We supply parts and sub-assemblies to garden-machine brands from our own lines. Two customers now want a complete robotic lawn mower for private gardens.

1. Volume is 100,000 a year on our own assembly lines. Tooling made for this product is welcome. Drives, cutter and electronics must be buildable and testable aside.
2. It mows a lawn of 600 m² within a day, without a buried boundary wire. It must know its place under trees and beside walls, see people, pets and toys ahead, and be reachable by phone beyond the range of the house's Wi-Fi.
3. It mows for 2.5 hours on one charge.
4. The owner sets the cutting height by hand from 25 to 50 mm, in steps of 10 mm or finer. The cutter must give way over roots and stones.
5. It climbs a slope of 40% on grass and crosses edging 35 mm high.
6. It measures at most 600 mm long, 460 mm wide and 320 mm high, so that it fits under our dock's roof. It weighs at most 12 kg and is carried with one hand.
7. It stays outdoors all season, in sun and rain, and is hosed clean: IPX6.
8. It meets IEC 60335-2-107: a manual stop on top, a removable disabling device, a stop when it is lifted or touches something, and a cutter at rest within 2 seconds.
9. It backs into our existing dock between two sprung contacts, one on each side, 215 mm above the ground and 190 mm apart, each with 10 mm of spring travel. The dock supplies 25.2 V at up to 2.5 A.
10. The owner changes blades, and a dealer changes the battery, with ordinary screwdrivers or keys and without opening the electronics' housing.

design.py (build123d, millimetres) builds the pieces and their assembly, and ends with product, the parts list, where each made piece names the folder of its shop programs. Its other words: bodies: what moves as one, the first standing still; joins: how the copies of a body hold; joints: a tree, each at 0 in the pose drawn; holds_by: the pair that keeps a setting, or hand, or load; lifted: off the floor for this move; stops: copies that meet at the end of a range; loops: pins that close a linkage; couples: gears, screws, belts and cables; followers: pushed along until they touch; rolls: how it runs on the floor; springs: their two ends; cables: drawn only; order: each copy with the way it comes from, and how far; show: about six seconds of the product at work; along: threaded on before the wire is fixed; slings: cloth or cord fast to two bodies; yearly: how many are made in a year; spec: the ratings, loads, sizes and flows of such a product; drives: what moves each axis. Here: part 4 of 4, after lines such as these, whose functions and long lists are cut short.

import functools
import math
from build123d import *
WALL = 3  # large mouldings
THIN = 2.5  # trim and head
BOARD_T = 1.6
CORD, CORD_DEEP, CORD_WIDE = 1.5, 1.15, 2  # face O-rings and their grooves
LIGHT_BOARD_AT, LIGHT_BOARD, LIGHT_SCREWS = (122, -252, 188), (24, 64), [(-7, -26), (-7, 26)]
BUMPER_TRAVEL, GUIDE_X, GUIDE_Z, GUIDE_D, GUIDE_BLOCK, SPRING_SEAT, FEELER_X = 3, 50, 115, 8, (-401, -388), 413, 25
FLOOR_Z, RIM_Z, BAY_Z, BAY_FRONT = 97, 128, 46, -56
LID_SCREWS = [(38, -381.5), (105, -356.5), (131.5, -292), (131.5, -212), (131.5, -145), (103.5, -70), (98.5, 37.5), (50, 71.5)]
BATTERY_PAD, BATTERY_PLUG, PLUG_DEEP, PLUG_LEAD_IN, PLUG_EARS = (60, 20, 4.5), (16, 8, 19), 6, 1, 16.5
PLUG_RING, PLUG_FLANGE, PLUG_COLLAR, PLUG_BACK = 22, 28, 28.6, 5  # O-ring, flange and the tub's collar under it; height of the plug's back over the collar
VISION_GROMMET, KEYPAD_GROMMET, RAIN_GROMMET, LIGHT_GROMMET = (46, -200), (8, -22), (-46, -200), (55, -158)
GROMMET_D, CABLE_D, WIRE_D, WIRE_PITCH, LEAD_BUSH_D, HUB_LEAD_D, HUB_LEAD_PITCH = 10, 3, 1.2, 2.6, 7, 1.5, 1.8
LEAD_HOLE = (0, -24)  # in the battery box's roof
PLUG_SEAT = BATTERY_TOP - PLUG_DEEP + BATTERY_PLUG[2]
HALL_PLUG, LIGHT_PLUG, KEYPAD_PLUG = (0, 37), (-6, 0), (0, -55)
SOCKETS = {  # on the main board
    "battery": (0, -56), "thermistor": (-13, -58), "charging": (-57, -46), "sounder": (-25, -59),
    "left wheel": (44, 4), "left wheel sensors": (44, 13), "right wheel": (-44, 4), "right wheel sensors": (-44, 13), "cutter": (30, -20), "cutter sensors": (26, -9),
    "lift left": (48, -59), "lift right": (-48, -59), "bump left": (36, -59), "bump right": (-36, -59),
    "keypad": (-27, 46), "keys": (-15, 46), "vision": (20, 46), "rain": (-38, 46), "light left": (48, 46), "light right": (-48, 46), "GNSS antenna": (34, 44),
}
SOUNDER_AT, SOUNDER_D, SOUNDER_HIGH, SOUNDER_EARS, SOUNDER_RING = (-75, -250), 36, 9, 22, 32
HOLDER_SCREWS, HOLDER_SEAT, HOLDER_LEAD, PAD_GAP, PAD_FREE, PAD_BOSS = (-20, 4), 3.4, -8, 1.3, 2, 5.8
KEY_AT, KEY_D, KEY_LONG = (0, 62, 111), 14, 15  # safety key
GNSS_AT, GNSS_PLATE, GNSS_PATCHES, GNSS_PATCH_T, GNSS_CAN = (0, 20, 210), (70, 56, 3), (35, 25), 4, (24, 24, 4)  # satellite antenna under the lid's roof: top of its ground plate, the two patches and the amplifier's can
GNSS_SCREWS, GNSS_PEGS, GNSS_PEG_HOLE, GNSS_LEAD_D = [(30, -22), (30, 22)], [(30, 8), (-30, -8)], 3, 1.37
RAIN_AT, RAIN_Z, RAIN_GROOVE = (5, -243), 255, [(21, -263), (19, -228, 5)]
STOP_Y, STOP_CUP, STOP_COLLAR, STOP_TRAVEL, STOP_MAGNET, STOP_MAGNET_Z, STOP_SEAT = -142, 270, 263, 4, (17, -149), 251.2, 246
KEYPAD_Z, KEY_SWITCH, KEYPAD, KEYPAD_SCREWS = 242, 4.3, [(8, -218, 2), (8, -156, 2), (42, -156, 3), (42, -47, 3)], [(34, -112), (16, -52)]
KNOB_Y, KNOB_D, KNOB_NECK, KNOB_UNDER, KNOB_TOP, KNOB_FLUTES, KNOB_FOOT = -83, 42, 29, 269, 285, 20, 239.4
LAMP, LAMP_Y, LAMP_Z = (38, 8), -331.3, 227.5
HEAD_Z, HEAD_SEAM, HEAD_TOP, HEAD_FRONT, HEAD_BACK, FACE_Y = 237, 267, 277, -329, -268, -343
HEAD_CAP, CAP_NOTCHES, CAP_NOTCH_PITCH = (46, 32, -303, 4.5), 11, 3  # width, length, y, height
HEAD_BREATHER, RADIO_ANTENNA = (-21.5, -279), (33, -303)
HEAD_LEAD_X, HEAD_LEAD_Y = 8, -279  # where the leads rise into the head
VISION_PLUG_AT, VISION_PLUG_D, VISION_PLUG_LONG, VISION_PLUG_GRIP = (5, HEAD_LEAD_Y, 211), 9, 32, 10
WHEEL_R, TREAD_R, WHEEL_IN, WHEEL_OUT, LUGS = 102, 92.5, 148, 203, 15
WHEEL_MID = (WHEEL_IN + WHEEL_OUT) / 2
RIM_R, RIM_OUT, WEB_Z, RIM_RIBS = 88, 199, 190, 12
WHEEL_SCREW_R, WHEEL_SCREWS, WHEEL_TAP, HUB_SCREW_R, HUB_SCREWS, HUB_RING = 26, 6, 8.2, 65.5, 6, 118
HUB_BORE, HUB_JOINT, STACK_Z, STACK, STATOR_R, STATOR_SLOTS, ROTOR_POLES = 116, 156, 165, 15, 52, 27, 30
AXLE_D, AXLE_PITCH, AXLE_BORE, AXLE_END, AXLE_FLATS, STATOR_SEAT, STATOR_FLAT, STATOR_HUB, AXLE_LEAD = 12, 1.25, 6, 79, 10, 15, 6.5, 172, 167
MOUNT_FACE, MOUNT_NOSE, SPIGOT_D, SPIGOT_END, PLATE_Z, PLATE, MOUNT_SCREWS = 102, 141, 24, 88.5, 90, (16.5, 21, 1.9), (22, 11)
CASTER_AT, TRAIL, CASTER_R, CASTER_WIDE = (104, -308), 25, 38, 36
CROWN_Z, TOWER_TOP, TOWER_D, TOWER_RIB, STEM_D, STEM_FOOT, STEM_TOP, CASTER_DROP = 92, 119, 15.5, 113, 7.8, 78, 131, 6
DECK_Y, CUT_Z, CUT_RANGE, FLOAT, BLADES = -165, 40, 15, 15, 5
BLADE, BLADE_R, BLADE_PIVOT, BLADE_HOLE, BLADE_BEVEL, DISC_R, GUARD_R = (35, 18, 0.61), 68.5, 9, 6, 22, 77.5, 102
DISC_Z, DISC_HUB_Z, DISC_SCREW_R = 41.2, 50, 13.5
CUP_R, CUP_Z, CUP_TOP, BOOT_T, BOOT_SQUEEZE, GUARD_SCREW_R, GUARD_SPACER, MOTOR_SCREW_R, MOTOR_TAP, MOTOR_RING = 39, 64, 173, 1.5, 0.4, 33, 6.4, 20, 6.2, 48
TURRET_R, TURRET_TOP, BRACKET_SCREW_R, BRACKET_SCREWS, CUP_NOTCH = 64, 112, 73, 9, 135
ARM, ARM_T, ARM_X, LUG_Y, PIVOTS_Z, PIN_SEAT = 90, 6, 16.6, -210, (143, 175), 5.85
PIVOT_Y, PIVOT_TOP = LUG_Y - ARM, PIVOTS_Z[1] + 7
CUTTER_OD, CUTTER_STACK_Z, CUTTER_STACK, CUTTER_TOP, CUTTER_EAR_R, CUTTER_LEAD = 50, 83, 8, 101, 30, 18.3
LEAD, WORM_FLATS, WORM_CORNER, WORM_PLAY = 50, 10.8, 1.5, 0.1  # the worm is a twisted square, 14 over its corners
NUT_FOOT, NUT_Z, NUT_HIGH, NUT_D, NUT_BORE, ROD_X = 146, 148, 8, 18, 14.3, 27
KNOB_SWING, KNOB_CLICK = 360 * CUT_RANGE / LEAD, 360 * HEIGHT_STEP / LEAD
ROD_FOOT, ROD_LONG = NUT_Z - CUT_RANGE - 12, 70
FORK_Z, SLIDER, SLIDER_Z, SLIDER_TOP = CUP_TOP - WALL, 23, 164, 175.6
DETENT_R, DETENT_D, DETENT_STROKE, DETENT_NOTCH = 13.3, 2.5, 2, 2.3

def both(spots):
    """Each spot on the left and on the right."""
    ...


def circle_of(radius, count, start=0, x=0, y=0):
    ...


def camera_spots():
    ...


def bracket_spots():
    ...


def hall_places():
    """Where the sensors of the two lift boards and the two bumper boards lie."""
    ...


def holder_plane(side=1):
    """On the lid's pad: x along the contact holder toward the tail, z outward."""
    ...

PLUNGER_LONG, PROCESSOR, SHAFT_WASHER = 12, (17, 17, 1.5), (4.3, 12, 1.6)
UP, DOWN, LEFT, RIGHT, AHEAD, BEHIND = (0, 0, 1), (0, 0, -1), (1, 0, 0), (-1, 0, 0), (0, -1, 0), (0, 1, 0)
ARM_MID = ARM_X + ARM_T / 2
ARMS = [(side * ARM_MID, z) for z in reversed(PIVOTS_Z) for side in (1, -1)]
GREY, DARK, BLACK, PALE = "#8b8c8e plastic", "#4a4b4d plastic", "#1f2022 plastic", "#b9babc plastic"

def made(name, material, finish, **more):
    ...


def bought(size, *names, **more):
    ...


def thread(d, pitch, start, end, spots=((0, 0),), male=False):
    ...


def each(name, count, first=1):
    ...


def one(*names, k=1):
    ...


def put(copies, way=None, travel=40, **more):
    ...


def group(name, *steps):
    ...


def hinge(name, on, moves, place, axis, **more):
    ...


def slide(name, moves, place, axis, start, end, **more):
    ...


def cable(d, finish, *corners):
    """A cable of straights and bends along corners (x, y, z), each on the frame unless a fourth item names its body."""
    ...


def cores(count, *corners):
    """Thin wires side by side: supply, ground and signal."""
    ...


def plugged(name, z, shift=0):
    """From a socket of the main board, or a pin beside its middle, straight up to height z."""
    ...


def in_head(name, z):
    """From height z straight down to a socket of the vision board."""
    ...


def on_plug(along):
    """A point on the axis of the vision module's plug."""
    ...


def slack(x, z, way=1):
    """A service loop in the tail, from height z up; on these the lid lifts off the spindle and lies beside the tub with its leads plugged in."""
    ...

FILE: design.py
def through_lid(socket, grommet, high, shift=0):
    """From a socket through a service loop, forward under the lid's roof, and up through a grommet to height high."""
    (x, y), loop = grommet, slack(SOCKETS[socket][0] + shift, LOOP_Z)
    return [*plugged(socket, LOOP_Z, shift), *loop, (x, -60, loop[-1][2]), (x, y, loop[-1][2]), (x, y, high)]


def pair(side, finishes, *corners):
    """Two wires side by side, as they lie in a wire grommet."""
    step = WIRE_PITCH / 2 * math.sqrt(0.5)
    return [cable(WIRE_D, finish, *((x + way * step, y + way * side * step, z) for x, y, z in corners)) for way, finish in zip((-1, 1), finishes)]


def side_cables(k, name, out, _):
    """Hub motor, lift and bumper sensors, light and charging strip of one side."""
    side, wheel, half = out[0], f"{name} wheel", HUB_LEAD_PITCH / 2

    def to_hub(y, z, end):
        lead = side * (AXLE_LEAD - z)
        return [(side * (70 + z), y, 132 - z), (side * (70 + z), y, WHEEL_R + z), (lead, y, WHEEL_R + z), (lead, y, WHEEL_R + 22), (side * (STACK_Z - 2), end, WHEEL_R + 30), (side * (STACK_Z - 2), end, WHEEL_R + STATOR_R - 14)]

    phases = zip(((-half, half), (half, half), (-half, -half)), (-2.5, 0, 2.5), ("yellow", "green", "blue"))
    lift, bump = ((side * x, y + HALL_PLUG[1], z + BOARD_T + 1) for x, y, z in hall_places()[::2])
    light = (side * (LIGHT_BOARD_AT[0] + LIGHT_PLUG[0]), LIGHT_BOARD_AT[1], LIGHT_BOARD_AT[2] + BOARD_T)
    pad = [tuple(holder_plane(side).from_local_coords((HOLDER_LEAD, 0, z))) for z in (-22, 8.7)]
    return [
        *(cable(HUB_LEAD_D, f"{colour} plastic", *plugged(wheel, 132 - z, pin), *to_hub(y, z, 2 * pin)) for (y, z), pin, colour in phases),
        cable(HUB_LEAD_D, SHEATH, *plugged(f"{wheel} sensors", 133), *to_hub(half, -half, 9)),
        *cores(3, *plugged(f"lift {name}", 139), (side * 76, -100, 139), (side * 100, -150, 139), (lift[0], -250, lift[2]), lift),
        *cores(3, *plugged(f"bump {name}", 134), (side * 68, -100, 134), (side * 90, -150, 134), (side * 82, -240, 134), (side * 42, -300, 128), (bump[0], bump[1] + 7, bump[2] + 0.5), bump),
        *pair(side, RED_BLACK, *through_lid(f"light {name}", (side * LIGHT_GROMMET[0], LIGHT_GROMMET[1]), 233), (side * 77, -186, 227), (side * 78, -235, 224), (side * 88, light[1], 200), (*light[:2], 200), light),
        cable(1.8, "red plastic" if side > 0 else "black plastic", *plugged("charging", LOOP_Z - 6, 1.25 * side), *slack(side * 64, LOOP_Z - 6, -1), (side * 58, *pad[0][1:]), pad[1]),
    ]


def cutter_cable(d, socket, v):
    """Up the cup, out of its notch and through a slack loop to the main board."""
    y, z = DECK_Y + v, CUP_NOTCH + 8
    return cable(d, SHEATH, *plugged(socket, 142), (46 - v, -70, 142), (52 - v, -118, 184), (53 - v, -140, z + 4, "deck"), (53 - v, y, z, "deck"), (CUTTER_LEAD + 0.5, y, z, "deck"), (CUTTER_LEAD + 0.5, y, CUTTER_STACK_Z + CUTTER_STACK + 4, "deck"))


def battery_wire(d, finish, socket, pin, lane):
    """Round the main board's front edge, and under the board to the back of the pack's plug."""
    top, z = plugged(socket, 134, pin), PLUG_SEAT + BOARD_T + 1.8
    return cable(d, finish, *top, (top[0][0], -70, 134), (top[0][0], -70, z), (lane, -45, z), (lane, LEAD_HOLE[1] - BATTERY_PLUG[1] / 2, z))


def keypad_lead(socket, side):
    """Through a service loop and a grommet behind the keypad board, to its row of pads."""
    x, y, z = side * KEYPAD_GROMMET[0], KEYPAD_GROMMET[1], KEYPAD_Z + BOARD_T + 1.5
    loop = slack(SOCKETS[socket][0], LOOP_Z)
    return cable(CABLE_D, SHEATH, *plugged(socket, LOOP_Z), *loop, (x, y, loop[-1][2]), (x, y, z), (x / 2, KEYPAD_PLUG[1], z))


def gnss_lead():
    """Through a double service loop, so that it never comes taut before the stouter leads, and under the antenna's ground plate into its can."""
    (x, y, top), (wide, _, high), (reach, rise), lane = GNSS_AT, GNSS_CAN, LOOP, SOCKETS["GNSS antenna"][0]
    loops = [(lane, way * reach, LOOP_Z + (k + end) * rise / 2) for k, way in enumerate((-1, 1, -1, 1)) for end in (0, 1)]
    z = top - BOARD_T - high + GNSS_LEAD_D
    return cable(GNSS_LEAD_D, "grey plastic", *plugged("GNSS antenna", LOOP_Z), *loops, (x + wide, y, z), (x + wide / 2, y, z))


def rain_wire(way):
    """One of the pair, to the left electrode or to the right one."""
    step, end = way * WIRE_PITCH / 2 * math.sqrt(0.5), (way * RAIN_AT[0], RAIN_AT[1])
    x, y = RAIN_GROMMET[0] + step, RAIN_GROMMET[1] - step
    return cable(WIRE_D, "white plastic", *through_lid("rain", (x, y), 233, way), (x, -236, 228), (*end, 226), (*end, RAIN_Z - 7))


SIDES = [(1, "left", LEFT, RIGHT), (2, "right", RIGHT, LEFT)]  # copy number, name, outward, inward
HUB_MOTOR = "outer-rotor hub motor kit 104 x 15, 24 V 30 W, 2.8 N m, Hall sensors"
CUTTER_MOTOR = "frameless brushless motor 50 x 8, bore 10, 24 V 80 W, 0.25 N m, Hall sensors"
PLUNGER = "spring plunger M5 x 12 with a round-nosed pin, stroke 2, slotted at the pin's end, stainless, 11 to 29 N"
BEND, SHEATH, RED_BLACK = 3.6, "black rubber", ("red plastic", "black plastic")  # a cable's bend radius in diameters
BONDED_SEAL, LOCKED = "bonded seal M4, 4.5 x 7 x 1, nitrile", "with locking patch"
RUSTPROOF = dict(material="steel", finish="black zinc flake")  # clips and machine screws that get wet
LOOP, LOOP_Z = (38, 24), 152  # half the length of a service loop, its rise and its foot
ARM_NAMES = ["upper left arm", "upper right arm", "lower left arm", "lower right arm"]


def wheel_steps(k, side, out, inward):
    """Hub motor and wheel, each built aside."""
    near, far = (one("Wheel bearing inner ring", "Wheel bearing outer ring", k=n) for n in (2 * k - 1, 2 * k))
    return [
        group(f"{side} hub shell", put(f"Hub shell-{k}"), put(f"Hub rotor-{k}", inward), put(far, inward)),
        group(f"{side} hub cover", put(f"Hub cover-{k}"), put(f"Wheel seal-{k}", out), put(near, out), put(f"Hub O-ring-{k}", out, 10)),
        group(f"{side} motor", put(f"Axle-{k}"), put(f"Lead bush-{k}", UP, 10), put(one("Hub stator", "Hub windings", k=k), out), put(f"Axle potting-{k}", in_place="poured"),
              put(f"@{side} hub cover", inward, 90), put(f"Axle sleeve-{k}", inward, 80),
              put(f"@{side} hub shell", out, 50), put(each("Hub screw", HUB_SCREWS, HUB_SCREWS * (k - 1) + 1), inward, 15)),
        group(f"{side} wheel", put(f"Wheel rim-{k}"), put(f"Tyre-{k}", in_place="poured")),
        group(f"{side} caster wheel", put(f"Caster wheel-{k}"), put(f"Caster tyre-{k}", in_place="poured")),
        group(f"{side} caster", put(f"Caster fork-{k}"), put(f"Caster stem-{k}", UP, 20), put(f"Lift magnet-{k}", UP, 10), put(f"@{side} caster wheel", DOWN, 60),
              put(f"Pivot pin-{4 + k}", LEFT, 55), put(f"Pin clip-{4 + k}", AHEAD, 12)),
    ]


def axle_steps(k, side, out, inward):
    return [put(f"Mount O-ring-{k}", out, 10), put(f"Axle mount-{k}", out, 25), put(each("Mount screw", 4, 4 * k - 3), out, 20), put(f"Axle O-ring-{k}", out, 10), put(f"@{side} motor", out, 80),
            put(f"Torque plate-{k}", path=[[12.5 * inward[0], 0, 0], [0, 0, 50]]), put(f"Axle nut-{k}", path=[[10 * inward[0], 0, 0], [0, 0, 50]])]


def tail_steps(k, side, out, inward):
    return [put(f"Holder gasket-{k}", out, 15), put(f"Contact holder-{k}", out, 15), put(each("Holder screw", 2, 2 * k - 1), out, 25), put(f"Charging strip-{k}", out, 10), put(f"Breather-{k}", out, 22)]


def tyre_steps(k, side, out, inward):
    return [put(f"@{side} wheel", out, 60), put(each("Wheel screw", WHEEL_SCREWS, WHEEL_SCREWS * (k - 1) + 1), out, 15), put(f"Wheel cap-{k}", out, 15), put(f"Trim ring-{k}", out, 25)]


product = {
    "name": "Robotic lawn mower",
    "yearly": 100000,
    "pieces": {
        **made("Tub", "PP-GF30", BLACK), **made("Lid", "PP-GF30", "#2b2c2e plastic"), **made("Lid seal", "silicone", "#e4e4e0 rubber"),
        **made("Underbody", "PP", BLACK), **made("Side skirt left", "ASA", "#323335 plastic"), **made("Side skirt right", "ASA", "#323335 plastic"),
        **made("Side strip", "ASA", "#d9c414 plastic"), **made("Bumper", "ASA", "#2a2b2d plastic"), **made("Shell", "ASA", GREY), **made("Badge", "ASA", "#5a5b5d plastic"),
        **made("Light bezel left", "ASA", BLACK), **made("Light bezel right", "ASA", BLACK), **made("Light lens left", "PC", "#3f9a2e plastic"), **made("Light lens right", "PC", "#3f9a2e plastic"),
        **made("Top panel", "ASA", "#6c6d6f plastic"), **made("Spine", "ASA", "#58595b plastic"), **made("Status window", "PC", DARK), **made("Rain electrode", "stainless steel 304", "stainless steel"),
        **made("Stop button", "ASA", "#a8231f plastic"), **made("Key", "silicone", "#58595b rubber"), **made("Knob", "PA6-GF30", "#3a3b3d plastic"), **made("Knob cap", "TPU", GREY),
        **made("Stop spring", "stainless steel 304", "stainless steel"), **made("Bumper spring", "stainless steel 304", "stainless steel"),
        **made("Contact holder", "PA6-GF30", BLACK), **made("Charging strip", "brass C260", "nickel"), **made("Safety key", "TPU", "#a8231f rubber"),
        **made("Vision foot", "ASA", DARK), **made("Lamp window", "PC", PALE), **made("Head tray", "ASA", DARK), **made("Head cover", "ASA", "#7c7d7f plastic"),
        **made("Camera carrier", "aluminium A380", "#4a4b4d paint"),
        **made("Main board", "FR4", "green"), **made("Vision board", "FR4", "green"), **made("Keypad board", "FR4", "green"), **made("Hall board", "FR4", "green"), **made("Light board", "FR4", "white"),
        **made("Hatch", "PP-GF30", BLACK), **made("Hatch gasket", "foam", "black foam"), **made("Holder gasket", "foam", "black foam"), **made("Battery pad", "foam", "black foam"),
        **made("Cable grommet", "silicone", "black rubber"), **made("Wire grommet", "silicone", "black rubber"), **made("Tower cap", "silicone", "black rubber"),
        **made("Axle mount", "aluminium A380", "#2b2c2e paint"), **made("Torque plate", "stainless steel 304", "stainless steel"), **made("Axle sleeve", "stainless steel 303", "stainless steel"),
        **made("Axle", "stainless steel 303", "stainless steel", threads=thread(AXLE_D, AXLE_PITCH, AXLE_END, PLATE_Z, male=True)),
        **made("Hub shell", "aluminium A380", "aluminium", threads=thread(4, 0.7, HUB_JOINT, HUB_JOINT + 7, circle_of(HUB_SCREW_R, HUB_SCREWS)) + thread(4, 0.7, WEB_Z, WEB_Z - WHEEL_TAP, circle_of(WHEEL_SCREW_R, WHEEL_SCREWS))),
        **made("Hub cover", "aluminium A380", "aluminium"), **made("Wheel rim", "PA6-GF30", BLACK), **made("Tyre", "TPU", "#2e2f31 rubber"),
        **made("Wheel cap", "ASA", "#5a5b5d plastic"), **made("Trim ring", "ASA", PALE),
        **made("Caster fork", "PA6-GF30", BLACK), **made("Caster stem", "stainless steel 304", "stainless steel"), **made("Caster wheel", "PA6", BLACK), **made("Caster tyre", "TPU", "black rubber"),
        **made("Pivot pin", "stainless steel 304", "stainless steel"), **made("Bellows", "rubber EPDM", "black rubber"), **made("Deck bracket", "PA6-GF30", DARK), **made("Deck arm", "acetal (POM)", "white plastic"),
        **made("Motor cup", "PP-GF30", BLACK), **made("Guard", "PP-GF30", BLACK), **made("Cutter housing", "aluminium A380", "aluminium"), **made("Cutter cap", "aluminium A380", "aluminium"),
        **made("Cutter shaft", "stainless steel 303", "stainless steel"), **made("Cutter sleeve", "stainless steel 303", "stainless steel"),
        **made("Disc hub", "aluminium A380", "aluminium"), **made("Disc", "PA6-GF30", DARK), **made("Blade", "stainless steel 420", "stainless steel"),
        **made("Height spindle", "stainless steel 303", "stainless steel"), **made("Height worm", "PA6-GF30", BLACK),
        **made("Height nut", "acetal (POM)", "white plastic"), **made("Float slider", "PA6", "white plastic"),
        **bought("toughened glass 2 mm, black masked", "Lens glass", material="glass", finish="#202224 clear", grams=16),
        **bought("camera module 1080p, M12 lens, locating peg, frame trigger, 3.3 V 0.4 W", "Camera", material="plastic", finish="black plastic", grams=8),
        **bought("vision processor 5 TOPS with memory and regulators, BGA 17 x 17, 3.3 V 3 W", "Processor", material="plastic", finish="black plastic", grams=1.2),
        **bought("thermal pad 17 x 17 x 1.2, 5 W/mK, adhesive", "Thermal pad", material="rubber", finish="#7fa3c9 rubber", grams=1),
        **bought("white LED module 34 x 4.6, 5 V 0.5 W", "Lamp module", material="plastic", finish="white plastic", grams=0.6),
        **bought("printed antenna 34 x 16 for 4G, adhesive", "Antenna", material="plastic", finish="black plastic", grams=0.8),
        **bought("printed antenna 30 x 10 for Wi-Fi and Bluetooth, adhesive", "Radio antenna", material="plastic", finish="black plastic", grams=0.5),
        **bought("active GNSS antenna for RTK, L1 and L5, stacked patch 35 x 35 on a ground plate 70 x 56, 28 dB, 2.7 to 5 V, 15 mA, coaxial lead with MMCX plug", "GNSS antenna", material="ceramic", finish="#c9c2b0 plastic", grams=47),
        **bought("snap-in breather vent for a 5 mm hole, EPDM, with PTFE membrane", "Breather", material="rubber EPDM", finish="black rubber", grams=0.3),
        **bought("rubber lead bush 6 x 7 x 5.5, nbr", "Lead bush", material="rubber NBR", finish="black rubber", grams=0.1),
        **bought("polyurethane potting resin", "Axle potting", material="resin", finish="black plastic", grams=0.3),
        **bought(BONDED_SEAL, "Bonded seal ring", material="stainless steel", finish="stainless steel", grams=0.12),
        **bought(BONDED_SEAL, "Bonded seal lip", material="rubber", finish="black rubber", grams=0.01),
        **bought("sealed in-line plug and socket 9 x 32, 4 poles, 3 A, IP67", "Vision plug", material="plastic", finish="black plastic", grams=4),
        **bought("keyed blind-mate battery plug 16 x 8 with potted contacts and a sealing flange 28 with two ears, 2 poles 15 A and 2 signal pins", "Battery plug", material="plastic", finish="yellow plastic", grams=6),
        **bought("circlip DIN 471 for an 18 mm shaft", "Nut clip", material="spring steel", finish="blackened steel", grams=1.1, flexible=True),
        **bought("lithium-ion battery pack 21.6 V 6.1 Ah with protection board and thermistor", "Battery", material="plastic", finish="#27406e plastic", grams=1000),
        **bought("waterproof sounder 36 mm with two ears, 32 ohm, 0.5 W", "Sounder", material="plastic", finish="black plastic", grams=11),
        **bought(HUB_MOTOR, "Hub stator", material="laminated silicon steel", finish="steel", grams=440),
        **bought(HUB_MOTOR, "Hub windings", material="copper", finish="copper", grams=170),
        **bought(HUB_MOTOR, "Hub rotor", material="steel ring with neodymium magnets", finish="nickel", grams=235),
        **bought(CUTTER_MOTOR, "Cutter stator", material="laminated silicon steel", finish="steel", grams=40),
        **bought(CUTTER_MOTOR, "Cutter windings", material="copper", finish="copper", grams=45),
        **bought(CUTTER_MOTOR, "Cutter rotor", material="steel core with neodymium magnets", finish="nickel", grams=72),
        **bought("BEARING 6001-2RS", "Wheel bearing inner ring", "Wheel bearing outer ring"), **bought("BEARING 608-2RS", "Cutter bearing inner ring", "Cutter bearing outer ring"),
        **bought("rotary shaft seal 15 x 26 x 7, type A, nbr", "Wheel seal", material="rubber", finish="black rubber", grams=5),
        **bought("rotary shaft seal 12 x 19 x 5, type A, nbr", "Cutter seal", material="rubber", finish="black rubber", grams=2),
        **bought("flanged plain bush 8 x 10 x 10, flange 15, plastic", "Caster bush", "Spindle bush", material="filled pa6 with solid lubricant", finish="dark grey plastic", grams=0.55),
        **bought(PLUNGER, "Detent body", material="stainless steel", finish="stainless steel", grams=1.4, threads=thread(5, -0.8, -PLUNGER_LONG, 0, male=True)),
        **bought(PLUNGER, "Detent pin", material="hardened stainless steel", finish="stainless steel", grams=0.2),
        **bought(f"blade shoulder screw M4, stainless, {LOCKED}", "Blade screw", material="stainless steel", finish="stainless steel", grams=2, threads=thread(4, 0.7, -1.3, -6.8, male=True)),
        **bought("large washer ISO7093 M4, stainless", "Bumper washer", material="stainless steel", finish="stainless steel", grams=0.8),
        **bought("thick washer DIN7349 M4, hardened stainless", "Shaft washer", material="hardened stainless steel", finish="stainless steel", grams=1.2),
        **bought("ORING 24x2", "Mount O-ring"), **bought("ORING 7.8x1.2", "Spindle O-ring"), **bought(f"ORING {AXLE_D}x{CORD}", "Axle O-ring"), **bought(f"ORING {HUB_RING}x{CORD}", "Hub O-ring"),
        **bought(f"ORING {MOTOR_RING}x{CORD}", "Cutter O-ring"), **bought(f"ORING {SOUNDER_RING}x{CORD}", "Sounder O-ring"), **bought(f"ORING {PLUG_RING}x{CORD}", "Plug O-ring"),
        **bought(f"ISO4035 M12x1.25 {LOCKED}", "Axle nut"), **bought(f"ISO2338 6x{ROD_LONG}", "Guide rod"), **bought("ISO7089 M8", "End washer"),
        **bought("DIN6799 7", "Stem clip", **RUSTPROOF), **bought("DIN6799 6", "Spindle clip"), **bought("DIN6799 5", "Pin clip", **RUSTPROOF), **bought("INSERT M4x6", "Blade insert", "Panel insert"),
        **bought("MAGNET 5x3", "Lift magnet", "Bumper magnet", "Stop magnet", "Key magnet"),
        **bought("TAPPING 3.5x13", "Lid screw", "Bracket screw", "Underbody screw", "Hatch screw", "Panel screw", "Guard screw", "Mount screw", "Bumper screw"),
        **bought("TAPPING 2.9x9.5", "Main board screw", "Hall board screw", "Sounder screw", "Keypad screw", "Light screw", "Holder screw", "Plug screw", "Antenna screw"),
        **bought("TAPPING 3.5x19", "Shell screw", "Vision screw", "Pillar screw"),
        **bought("ISO4762 M4x8", "Foot screw", **RUSTPROOF), **bought("ISO4762 M4x45", "Head screw", **RUSTPROOF),
        **bought(f"ISO4762 M4x10 {LOCKED}", "Hub screw", **RUSTPROOF), **bought(f"ISO4762 M3x10 {LOCKED}", "Cutter cap screw"),
        **bought(f"ISO7380 M4x10 {LOCKED}", "Wheel screw", "Knob screw", "Shaft screw", **RUSTPROOF), **bought(f"ISO7380 M4x8 {LOCKED}", "Motor screw", "Disc screw", **RUSTPROOF),
    },
    "bodies": {
        "frame": ["Tub-1"],
        **{f"{side} wheel": [*one("Hub shell", "Hub cover", "Hub O-ring", "Hub rotor", "Wheel seal", "Wheel rim", "Tyre", "Wheel cap", "Trim ring", k=k), *each("Wheel bearing outer ring", 2, 2 * k - 1),
                             *each("Hub screw", HUB_SCREWS, HUB_SCREWS * (k - 1) + 1), *each("Wheel screw", WHEEL_SCREWS, WHEEL_SCREWS * (k - 1) + 1)] for k, side, *_ in SIDES},
        **{f"{side} caster": [*one("Caster fork", "Caster stem", "Stem clip", "Lift magnet", k=k), *one("Pivot pin", "Pin clip", k=4 + k)] for k, side, *_ in SIDES},
        **{f"{side} caster wheel": one("Caster wheel", "Caster tyre", k=k) for k, side, *_ in SIDES},
        **{name: [f"Deck arm-{k}"] for k, name in enumerate(ARM_NAMES, 1)},
        "deck": [*one("Motor cup", "Bellows", "Guard", "Cutter housing", "Cutter cap", "Cutter stator", "Cutter windings", "Cutter seal", "Cutter O-ring"), "Lead bush-3", *each("Cutter bearing outer ring", 2), *each("Pivot pin", 2, 3), *each("Pin clip", 2, 3),
                 *each("Guard screw", 4), *each("Motor screw", 3), *each("Cutter cap screw", 3)],
        "disc": [*one("Disc", "Disc hub", "Cutter shaft", "Cutter sleeve", "Cutter rotor", "Shaft washer", "Shaft screw"), *each("Cutter bearing inner ring", 2), *each("Disc screw", 3), *each("Blade insert", BLADES), *each("Blade screw", BLADES)],
        **{f"blade {k}": [f"Blade-{k}"] for k in range(1, BLADES + 1)},
        "knob": one("Knob", "Knob cap", "Knob screw", "Height spindle", "Height worm", "Spindle clip", "End washer"),
        "height nut": one("Height nut", "Nut clip"),
        "slider": ["Float slider-1"],
        "detent": ["Detent pin-1"],
        "bumper": ["Bumper-1", *each("Bumper washer", 2), *each("Bumper screw", 2), *each("Bumper magnet", 2)],
        "stop button": ["Stop button-1", *each("Stop magnet", 2)],
        "safety key": one("Safety key", "Key magnet"),
    },
    "joins": [
        *([f"{piece}-1", "Shell-1", "glue"] for piece in ("Badge", "Light bezel left", "Light bezel right", "Light lens left", "Light lens right")),
        *([f"Side strip-{k}", f"Side skirt {side}-1", "glue"] for k, side, *_ in SIDES),
        *([f"{a}-{k}", f"{b}-{k}", how] for k in (1, 2) for a, b, how in (
            ("Tyre", "Wheel rim", "overmould"), ("Trim ring", "Wheel rim", "snap"), ("Hub rotor", "Hub shell", "glue"), ("Hub stator", "Axle", "press"), ("Wheel seal", "Hub cover", "press"),
            ("Caster tyre", "Caster wheel", "overmould"), ("Caster stem", "Caster fork", "press"), ("Lift magnet", "Caster stem", "glue"), ("Lead bush", "Axle", "press"), ("Axle potting", "Axle", "glue"), ("Charging strip", "Contact holder", "glue"))),
        *([f"Wheel bearing outer ring-{n}", f"{seat}-{(n + 1) // 2}", "press"] for n, seat in enumerate(("Hub cover", "Hub shell") * 2, 1)),
        *([f"Wheel bearing inner ring-{2 * k}", f"Axle-{k}", "press"] for k in (1, 2)),
        *([copy, host, "press"] for host, copies in (
            ("Top panel-1", each("Panel insert", 4)), ("Disc-1", each("Blade insert", BLADES)),  # the knurled inserts are melted in
            ("Tub-1", [*each("Caster bush", 4), *each("Tower cap", 2), "Spindle bush-1", "Guide rod-1"]), ("Lid-1", ["Spindle bush-2"]), ("Cutter cap-1", ["Cutter bearing outer ring-2", "Lead bush-3"]),
            ("Deck bracket-1", each("Pivot pin", 2)), ("Motor cup-1", each("Pivot pin", 2, 3)),
            ("Knob-1", ["Knob cap-1"]), ("Battery-1", ["Battery plug-1"]),  # the plug holds by its contacts
            ("Spine-1", each("Rain electrode", 2)), ("Cutter housing-1", ["Cutter seal-1", "Cutter bearing outer ring-1"]), ("Cutter shaft-1", each("Cutter bearing inner ring", 2))) for copy in copies),
        *([copy, host, "glue"] for host, copies in (
            ("Camera carrier-1", ["Lens glass-1", *each("Camera", 3)]), ("Bumper-1", each("Bumper magnet", 2)), ("Stop button-1", each("Stop magnet", 2)), ("Safety key-1", ["Key magnet-1"]),
            ("Spine-1", ["Status window-1"]),
            ("Head tray-1", one("Vision foot", "Camera carrier", "Head cover")), ("Head cover-1", ["Camera carrier-1"])) for copy in copies),  # sealant in the head's seams, so the module is changed whole
        ["Lamp window-1", "Vision foot-1", "glue"], ["Battery pad-1", "Battery-1", "glue"], ["Lamp module-1", "Lamp window-1", "glue"], ["Antenna-1", "Head cover-1", "glue"], ["Radio antenna-1", "Head cover-1", "glue"],
        ["Processor-1", "Vision board-1", "solder"], ["Thermal pad-1", "Processor-1", "glue"], *([copy, "Lid-1", "snap"] for copy in (*each("Cable grommet", 3), *each("Wire grommet", 3), *each("Breather", 2))),
        *([copy, "Head tray-1", "snap"] for copy in ("Cable grommet-4", "Wire grommet-4", "Breather-3")), ["Breather-4", "Tub-1", "snap"],
        ["Height worm-1", "Height spindle-1", "overmould"], ["Cutter stator-1", "Cutter housing-1", "glue"], ["Cutter rotor-1", "Cutter shaft-1", "glue"],
    ],
    "joints": [
        *(hinge(f"{side} wheel", "frame", f"{side} wheel", (out[0] * WHEEL_MID, 0, WHEEL_R), LEFT) for _, side, out, _ in SIDES),
        *({"name": f"{side} caster", "type": "turn-slide", "on": "frame", "moves": f"{side} caster", "at": (out[0] * CASTER_AT[0], CASTER_AT[1], CROWN_Z), "axis": DOWN, "range": [0, CASTER_DROP], "lifted": True, "holds_by": "load"}
          for _, side, out, _ in SIDES),  # the ground keeps a caster up, and it drops when the mower is lifted
        *(hinge(f"{side} caster wheel", f"{side} caster", f"{side} caster wheel", (out[0] * CASTER_AT[0], CASTER_AT[1] + TRAIL, CASTER_R), LEFT) for _, side, out, _ in SIDES),
        hinge("knob", "frame", "knob", (0, KNOB_Y, KNOB_UNDER), UP, range=[-KNOB_SWING, KNOB_SWING], holds_by=["Detent pin-1", "Knob-1"]),
        slide("height nut", "height nut", (0, KNOB_Y, NUT_Z), UP, -CUT_RANGE, CUT_RANGE),
        slide("deck float", "slider", (0, KNOB_Y, FORK_Z), UP, 0, FLOAT, on="height nut", holds_by="load"),
        slide("detent", "detent", (0, KNOB_Y + DETENT_R, KNOB_FOOT), DOWN, 0, DETENT_STROKE),
        *(hinge(name, "frame", name, (x, PIVOT_Y, z), LEFT) for name, (x, z) in zip(ARM_NAMES, ARMS)),
        hinge("deck level", ARM_NAMES[0], "deck", (ARM_MID, LUG_Y, PIVOTS_Z[1]), LEFT),
        hinge("disc", "deck", "disc", (0, DECK_Y, DISC_HUB_Z), UP),
        *(hinge(f"blade {k}", "disc", f"blade {k}", (x, y, CUT_Z), UP) for k, (x, y) in enumerate(circle_of(BLADE_R, BLADES, y=DECK_Y), 1)),
        slide("bumper", "bumper", (0, GUIDE_BLOCK[0], GUIDE_Z), BEHIND, 0, BUMPER_TRAVEL),
        slide("stop button", "stop button", (0, STOP_Y, STOP_COLLAR), DOWN, 0, STOP_TRAVEL),
        slide("safety key", "safety key", KEY_AT, BEHIND, 0, 25, loose=True),
    ],
    "loops": [
        *({"between": [name, "deck"], "at": (x, LUG_Y, z), "axis": LEFT} for name, (x, z) in zip(ARM_NAMES[1:], ARMS[1:])),
        {"between": ["deck", "slider"], "type": "slot", "at": (0, KNOB_Y, FORK_Z + WALL / 2), "axis": LEFT, "along": BEHIND},
    ],
    "couples": [{"follows": "height nut", "drive": "knob", "ratio": -LEAD / 360, "between": ["Height nut-1", "Height worm-1"]}],
    "followers": [{"joint": "detent", "between": ["Detent pin-1", "Knob-1"], "toward": -1}, {"joint": "deck float", "between": ["Float slider-1", "Height nut-1"], "toward": -1}],
    "stops": [
        {"joint": "knob", "at": KNOB_SWING, "between": ["Height nut-1", "Height worm-1"]}, {"joint": "knob", "at": -KNOB_SWING, "between": ["Height nut-1", "End washer-1"]},
        {"joint": "deck float", "at": 0, "between": ["Float slider-1", "Height nut-1"]}, {"joint": "deck float", "at": FLOAT, "between": ["Float slider-1", "Nut clip-1"]},
        {"joint": "bumper", "at": 0, "between": ["Bumper washer-1", "Underbody-1"]}, {"joint": "bumper", "at": BUMPER_TRAVEL, "between": ["Bumper-1", "Underbody-1"]},
        {"joint": "stop button", "at": 0, "between": ["Stop button-1", "Spine-1"]}, {"joint": "stop button", "at": STOP_TRAVEL, "between": ["Stop button-1", "Lid-1"]},
    ],
    "springs": [
        {"copy": "Stop spring-1", "from": ["frame", (0, STOP_Y, STOP_SEAT)], "to": ["stop button", (0, STOP_Y, STOP_CUP)]},
        *({"copy": f"Bumper spring-{k}", "from": ["frame", (x, GUIDE_BLOCK[0] - 0.1, z)], "to": ["bumper", (x, -SPRING_SEAT, z)]} for k, (x, z) in enumerate(both([(GUIDE_X, GUIDE_Z)]), 1)),
    ],
    "slings": [["Bellows-1", "frame", "deck"]],  # a rubber boot that never comes taut
    "drives": [
        *({"joint": f"{side} wheel", "by": one("Hub stator", "Hub rotor", k=k), "rated": 2.8, "peak": 6, "speed": 300} for k, side, *_ in SIDES),
        {"joint": "disc", "by": one("Cutter stator", "Cutter rotor"), "rated": 0.25, "peak": 0.33, "speed": 18000},
    ],
    "rolls": {"along": AHEAD, "wheels": [*([f"{side} wheel", f"Tyre-{k}"] for k, side, *_ in SIDES), *([f"{side} caster wheel", f"Caster tyre-{k}"] for k, side, *_ in SIDES)]},

    # Rails. PACK: battery, 21.6 V, 10 A fuse on the main board; the charging strips feed it with 25.2 V, 2.5 A through a 4 A fuse, a diode and a switch,
    #     which the controller opens when the pack is full, under 0 C or over 45 C.
    #   +BATT: PACK behind the power switch. The power key or the dock closes it and the controller holds it; it opens five seconds after the controller lets go or the safety key is pulled.
    #   5 V, 3 A: step-down converter on +BATT, for vision module (2 A), lights, sounder and the satellite receiver's own 3.3 V regulator (0.16 A).
    #   3.3 V, 0.8 A: regulator on the main board, for controller, inertial sensor, Hall sensors and keypad; the vision board makes its own, 2 A, and 3.8 V, 2 A for its modem.
    # Hub motors (1.4 A, 3 A peak) and cutter motor (4 A, 5.5 A peak): a three-phase driver each on +BATT, with three phase wires and a Hall lead.
    # Stop button: two Hall switches on the keypad board, by the keypad lead; to run, one line must be high and the other low, so that any open core stops the mower.
    # Safety key: a magnetic switch on the main board. Each of the three cuts all nine bridge inputs through gates: the wheels' windings are shorted,
    #   and the cutter's bridge opens while a 2.7 ohm resistor brakes the disc (5.7 A at most, two seconds).
    #   Once the button is let go the controller only holds the wheels in place, until two keys are pressed.
    # Lift and bumper sensors, rain electrodes, the dock's voltage and the pack's thermistor: an analogue input of the controller each.
    # Cameras: flat cables to the vision board, each with its own control bus and one common trigger; the board also switches the lamp and feeds the two antennas.
    # Position: an RTK GNSS receiver on the main board, on a serial port of the controller; it feeds its antenna, under the tail, through the coaxial lead.
    #   Its corrections come from a reference network by 4G or Wi-Fi, through the vision module's lead, and its fixes go back that way to be fused with the cameras'.
    # Leads are made up with their plugs: these pass the grommets' holes, and the hub motors' pass axle nut and torque plate. Keypad and light leads are soldered in, under the boards' coat.
    "cables": [
        battery_wire(2.4, "red plastic", "battery", -2, -1), battery_wire(2.4, "black plastic", "battery", 2, 4), battery_wire(1.6, SHEATH, "thermistor", 0, -5),
        *(lead for side in SIDES for lead in side_cables(*side)),
        cutter_cable(3.4, "cutter", -1.1), cutter_cable(1.6, "cutter sensors", 1.6),
        cable(1.8, SHEATH, *plugged("sounder", 129), (-58, -100, 129), (-82, -150, 129), (*SOUNDER_AT, 129), (*SOUNDER_AT, FLOOR_Z + WALL + SOUNDER_HIGH)),
        keypad_lead("keypad", -1), keypad_lead("keys", 1),
        *(rain_wire(way) for way in (1, -1)),
        cable(CABLE_D, SHEATH, *through_lid("vision", VISION_GROMMET, 236), (VISION_GROMMET[0], -238, 227), (58, *VISION_PLUG_AT[1:]), on_plug(VISION_PLUG_LONG - VISION_PLUG_GRIP)),
        cable(CABLE_D, SHEATH, on_plug(VISION_PLUG_GRIP), (-HEAD_LEAD_X, *VISION_PLUG_AT[1:]), (-HEAD_LEAD_X, HEAD_LEAD_Y, 266), *in_head("main", 266)),
        *pair(1, RED_BLACK, (HEAD_LEAD_X, LAMP_Y + 2, LAMP_Z), (HEAD_LEAD_X, HEAD_LEAD_Y, LAMP_Z), (HEAD_LEAD_X, HEAD_LEAD_Y, 260), *in_head("lamp", 260)),
        cable(1.1, "grey plastic", (-10, HEAD_CAP[2], HEAD_TOP + HEAD_CAP[3] - THIN - 0.8), (-10, HEAD_CAP[2], 268), *in_head("antenna", 260)),
        cable(1.1, "grey plastic", (*RADIO_ANTENNA, HEAD_TOP - THIN - 0.8), (*RADIO_ANTENNA, 266), *in_head("radio", 258)),
        *(cable(0.3, "#c8862c plastic", (x, -325.5, z), (x, -322.5, z), (x, -322.5, 249), *in_head(f"camera {k}", 249)[:1]) for k, (x, z) in enumerate(camera_spots(), 1)),
        gnss_lead(),
    ],
    "order": [
        *(step for side in SIDES for step in wheel_steps(*side)),
        group("cutter rotor", put("Cutter shaft-1"), put("Cutter rotor-1", UP), put(one("Cutter bearing inner ring", "Cutter bearing outer ring", k=2), UP, 15)),
        group("cutter", put("Cutter housing-1"), put("Cutter seal-1", UP, 50), put(one("Cutter bearing inner ring", "Cutter bearing outer ring"), UP), put(one("Cutter stator", "Cutter windings"), UP, 30),
              put("@cutter rotor", UP, 65), put("Cutter cap-1", UP, 15), put(each("Cutter cap screw", 3), UP, 15), put("Lead bush-3", UP, 10)),
        group("cup", put("Motor cup-1"), put("Cutter O-ring-1", UP, 120), put("@cutter", UP, 145), put(each("Motor screw", 3), DOWN, 15)),
        group("spindle", put("Height spindle-1"), put("Height worm-1", UP, 155),
              put("Height nut-1", UP, 130, lead=LEAD, at=(0, KNOB_Y, 0)), put("Float slider-1", UP, 110), put("Nut clip-1", UP, 85), put("End washer-1", UP, 60), put("Spindle clip-1", RIGHT, 12)),
        group("deck", put("@cup"), put("@spindle", BEHIND, 40)),
        group("stop button", put("Stop button-1"), put(each("Stop magnet", 2), DOWN, 10)),
        group("panel", put("Top panel-1"), put(each("Panel insert", 4), UP, 10)),
        group("spine", put("Spine-1"), put(each("Rain electrode", 2), UP, 12), put("Status window-1", UP, 10)),
        group("lid", put("Lid-1"), put("Spindle O-ring-1", DOWN, 20), put("Spindle bush-2", DOWN, 15), put(one("Detent body", "Detent pin"), UP, 15), put([*each("Cable grommet", 3), *each("Wire grommet", 3)], UP, 10), put("Vision plug-1", UP, 10),
              put("Keypad board-1", UP, 15), put(each("Keypad screw", 4), UP, 15), put(each("Key", 4), UP, 10), put("@panel", UP, 50), put(each("Pillar screw", 4), UP, 25), put("Stop spring-1", UP, 30), put("@stop button", UP, 45), put("@spine", UP, 60),
              *(put(one("Bonded seal ring", "Bonded seal lip", k=k), DOWN, 25) for k in range(1, 9)), put(each("Panel screw", 8), DOWN, 35),
              put("GNSS antenna-1", DOWN, 100), put(each("Antenna screw", 4), DOWN, 35), *(step for side in SIDES for step in tail_steps(*side))),
        group("bumper", put("Bumper-1"), put(each("Bumper magnet", 2), BEHIND, 10), put(each("Bumper spring", 2), BEHIND, 30)),
        group("underbody", put("Underbody-1"), put("@bumper", AHEAD, 110), put(each("Bumper washer", 2), BEHIND, 10), put(each("Bumper screw", 2), BEHIND, 20)),
        *(group(f"{side} skirt", put(f"Side skirt {side}-1"), put(f"Side strip-{k}", out, 12)) for k, side, out, _ in SIDES),
        group("shell", put("Shell-1"), put(one("Badge", "Light lens left", "Light lens right"), UP, 20), put(one("Light bezel left", "Light bezel right"), UP, 20)),
        group("carrier", put("Camera carrier-1"), put(each("Camera", 3), BEHIND, 50), put("Lens glass-1", AHEAD, 10)),
        group("lamp", put("Lamp window-1"), put("Lamp module-1", BEHIND, 10)), group("head cover", put("Head cover-1"), put(one("Antenna", "Radio antenna"), DOWN, 25)),
        group("head tray", put("Head tray-1"), put("Breather-3", DOWN, 10)),
        group("vision board", put("Vision board-1"), put("Processor-1", DOWN, 10), put("Thermal pad-1", DOWN, 10)),
        group("vision module", put("Vision foot-1"), put("@lamp", AHEAD, 20), put("@head tray", UP, 15), put(["Cable grommet-4", "Wire grommet-4"], UP, 35), put("@carrier", UP, 45), put("@vision board", UP, 35), put(each("Vision screw", 4), UP, 35), put("@head cover", UP, 20)),
        group("disc", put("Disc-1"), put(each("Blade insert", BLADES), DOWN, 10)),
        group("safety key", put("Safety key-1"), put("Key magnet-1", AHEAD, 10)),
        group("battery", put("Battery-1"), put("Battery pad-1", UP, 10)),
        put("Tub-1"),
        put([*each("Caster bush", 2), "Spindle bush-1", "Guide rod-1", "Sounder O-ring-1"], UP, 40), put("Sounder-1", UP, 40), put(each("Caster bush", 2, 3), DOWN, 60),
        *(step for side in SIDES for step in axle_steps(*side)),
        put("Bellows-1", UP, 70), put("Deck bracket-1", UP, 30), put(each("Bracket screw", len(bracket_spots())), UP, 20), put("@deck", UP, 130),
        put(each("Deck arm", 2, 3), UP, 80), put(each("Deck arm", 2), UP, 40), put(each("Pivot pin", 4), LEFT, 55), put(each("Pin clip", 4), AHEAD, 12),
        put(["@left caster"], DOWN, 60), put(["@right caster"], DOWN, 60), put(each("Stem clip", 2), RIGHT, 12), put(each("Tower cap", 2), UP, 25),
        put("Breather-4", UP, 22), put("Plug O-ring-1", UP, 10), put("Battery plug-1", UP, 30), put(each("Plug screw", 2), UP, 20),
        put([*each("Hall board", 4), "Main board-1"], UP, 30), put([*each("Hall board screw", 8), *each("Main board screw", 4), *each("Sounder screw", 2)], UP, 20),
        put("Lid seal-1", UP, 160), put("@lid", UP, 150), put(each("Lid screw", 2 * len(LID_SCREWS)), UP, 20), put(each("Light board", 2), UP, 20), put(each("Light screw", 4), UP, 15),
        put("@underbody", path=[[0, 0, -0.5], [0, 0, -150]]), put(each("Underbody screw", 6), DOWN, 50),
        put("@left skirt", LEFT, 90), put("@right skirt", RIGHT, 90), put("@shell", UP, 170), put(each("Shell screw", 6), DOWN, 100),
        put("Knob-1", UP, 45), put("Knob screw-1", UP, 30), put("Knob cap-1", UP, 10),
        put("@vision module", UP, 40), put([*each("Foot screw", 2), *each("Head screw", 2)], UP, 60),
        *(step for side in SIDES for step in tyre_steps(*side)),
        put("Guard-1", DOWN, 40), put(each("Guard screw", 4), DOWN, 30), put("Cutter sleeve-1", DOWN, 25), put("Disc hub-1", DOWN, 25), put("Shaft washer-1", DOWN, 10), put("Shaft screw-1", DOWN, 15),
        put("@disc", DOWN, 20), put(each("Disc screw", 3), DOWN, 15), put(each("Blade", BLADES), DOWN, 10), put(each("Blade screw", BLADES), DOWN, 12),
        put("@battery", DOWN, 60), put("Hatch gasket-1", DOWN, 10), put("Hatch-1", DOWN, 10), put(each("Hatch screw", 6), DOWN, 20), put("@safety key", BEHIND, 25),
    ],
    "show": [
        {"move": {"knob": -KNOB_SWING}, "seconds": 0.7}, {"move": {"knob": KNOB_CLICK}, "seconds": 0.7}, {"light": True, "seconds": 0.5},
        {"move": {"roll": 500, "disc": -2880}, "seconds": 3, "steady": True},
        {"move": {"bumper": BUMPER_TRAVEL}, "seconds": 0.3},
        {"move": {"bumper": 0, "roll": 250, "disc": -4320, "left caster.turn": 180, "right caster.turn": 180}, "seconds": 1.5},
        {"move": {"stop button": STOP_TRAVEL}, "seconds": 0.4},
    ],
    "spec": {"size": [413, 525, 283], "grams": 10600, "volts": 21.6, "watts": 50, "run_hours": 2.5, "ip": 56},
}
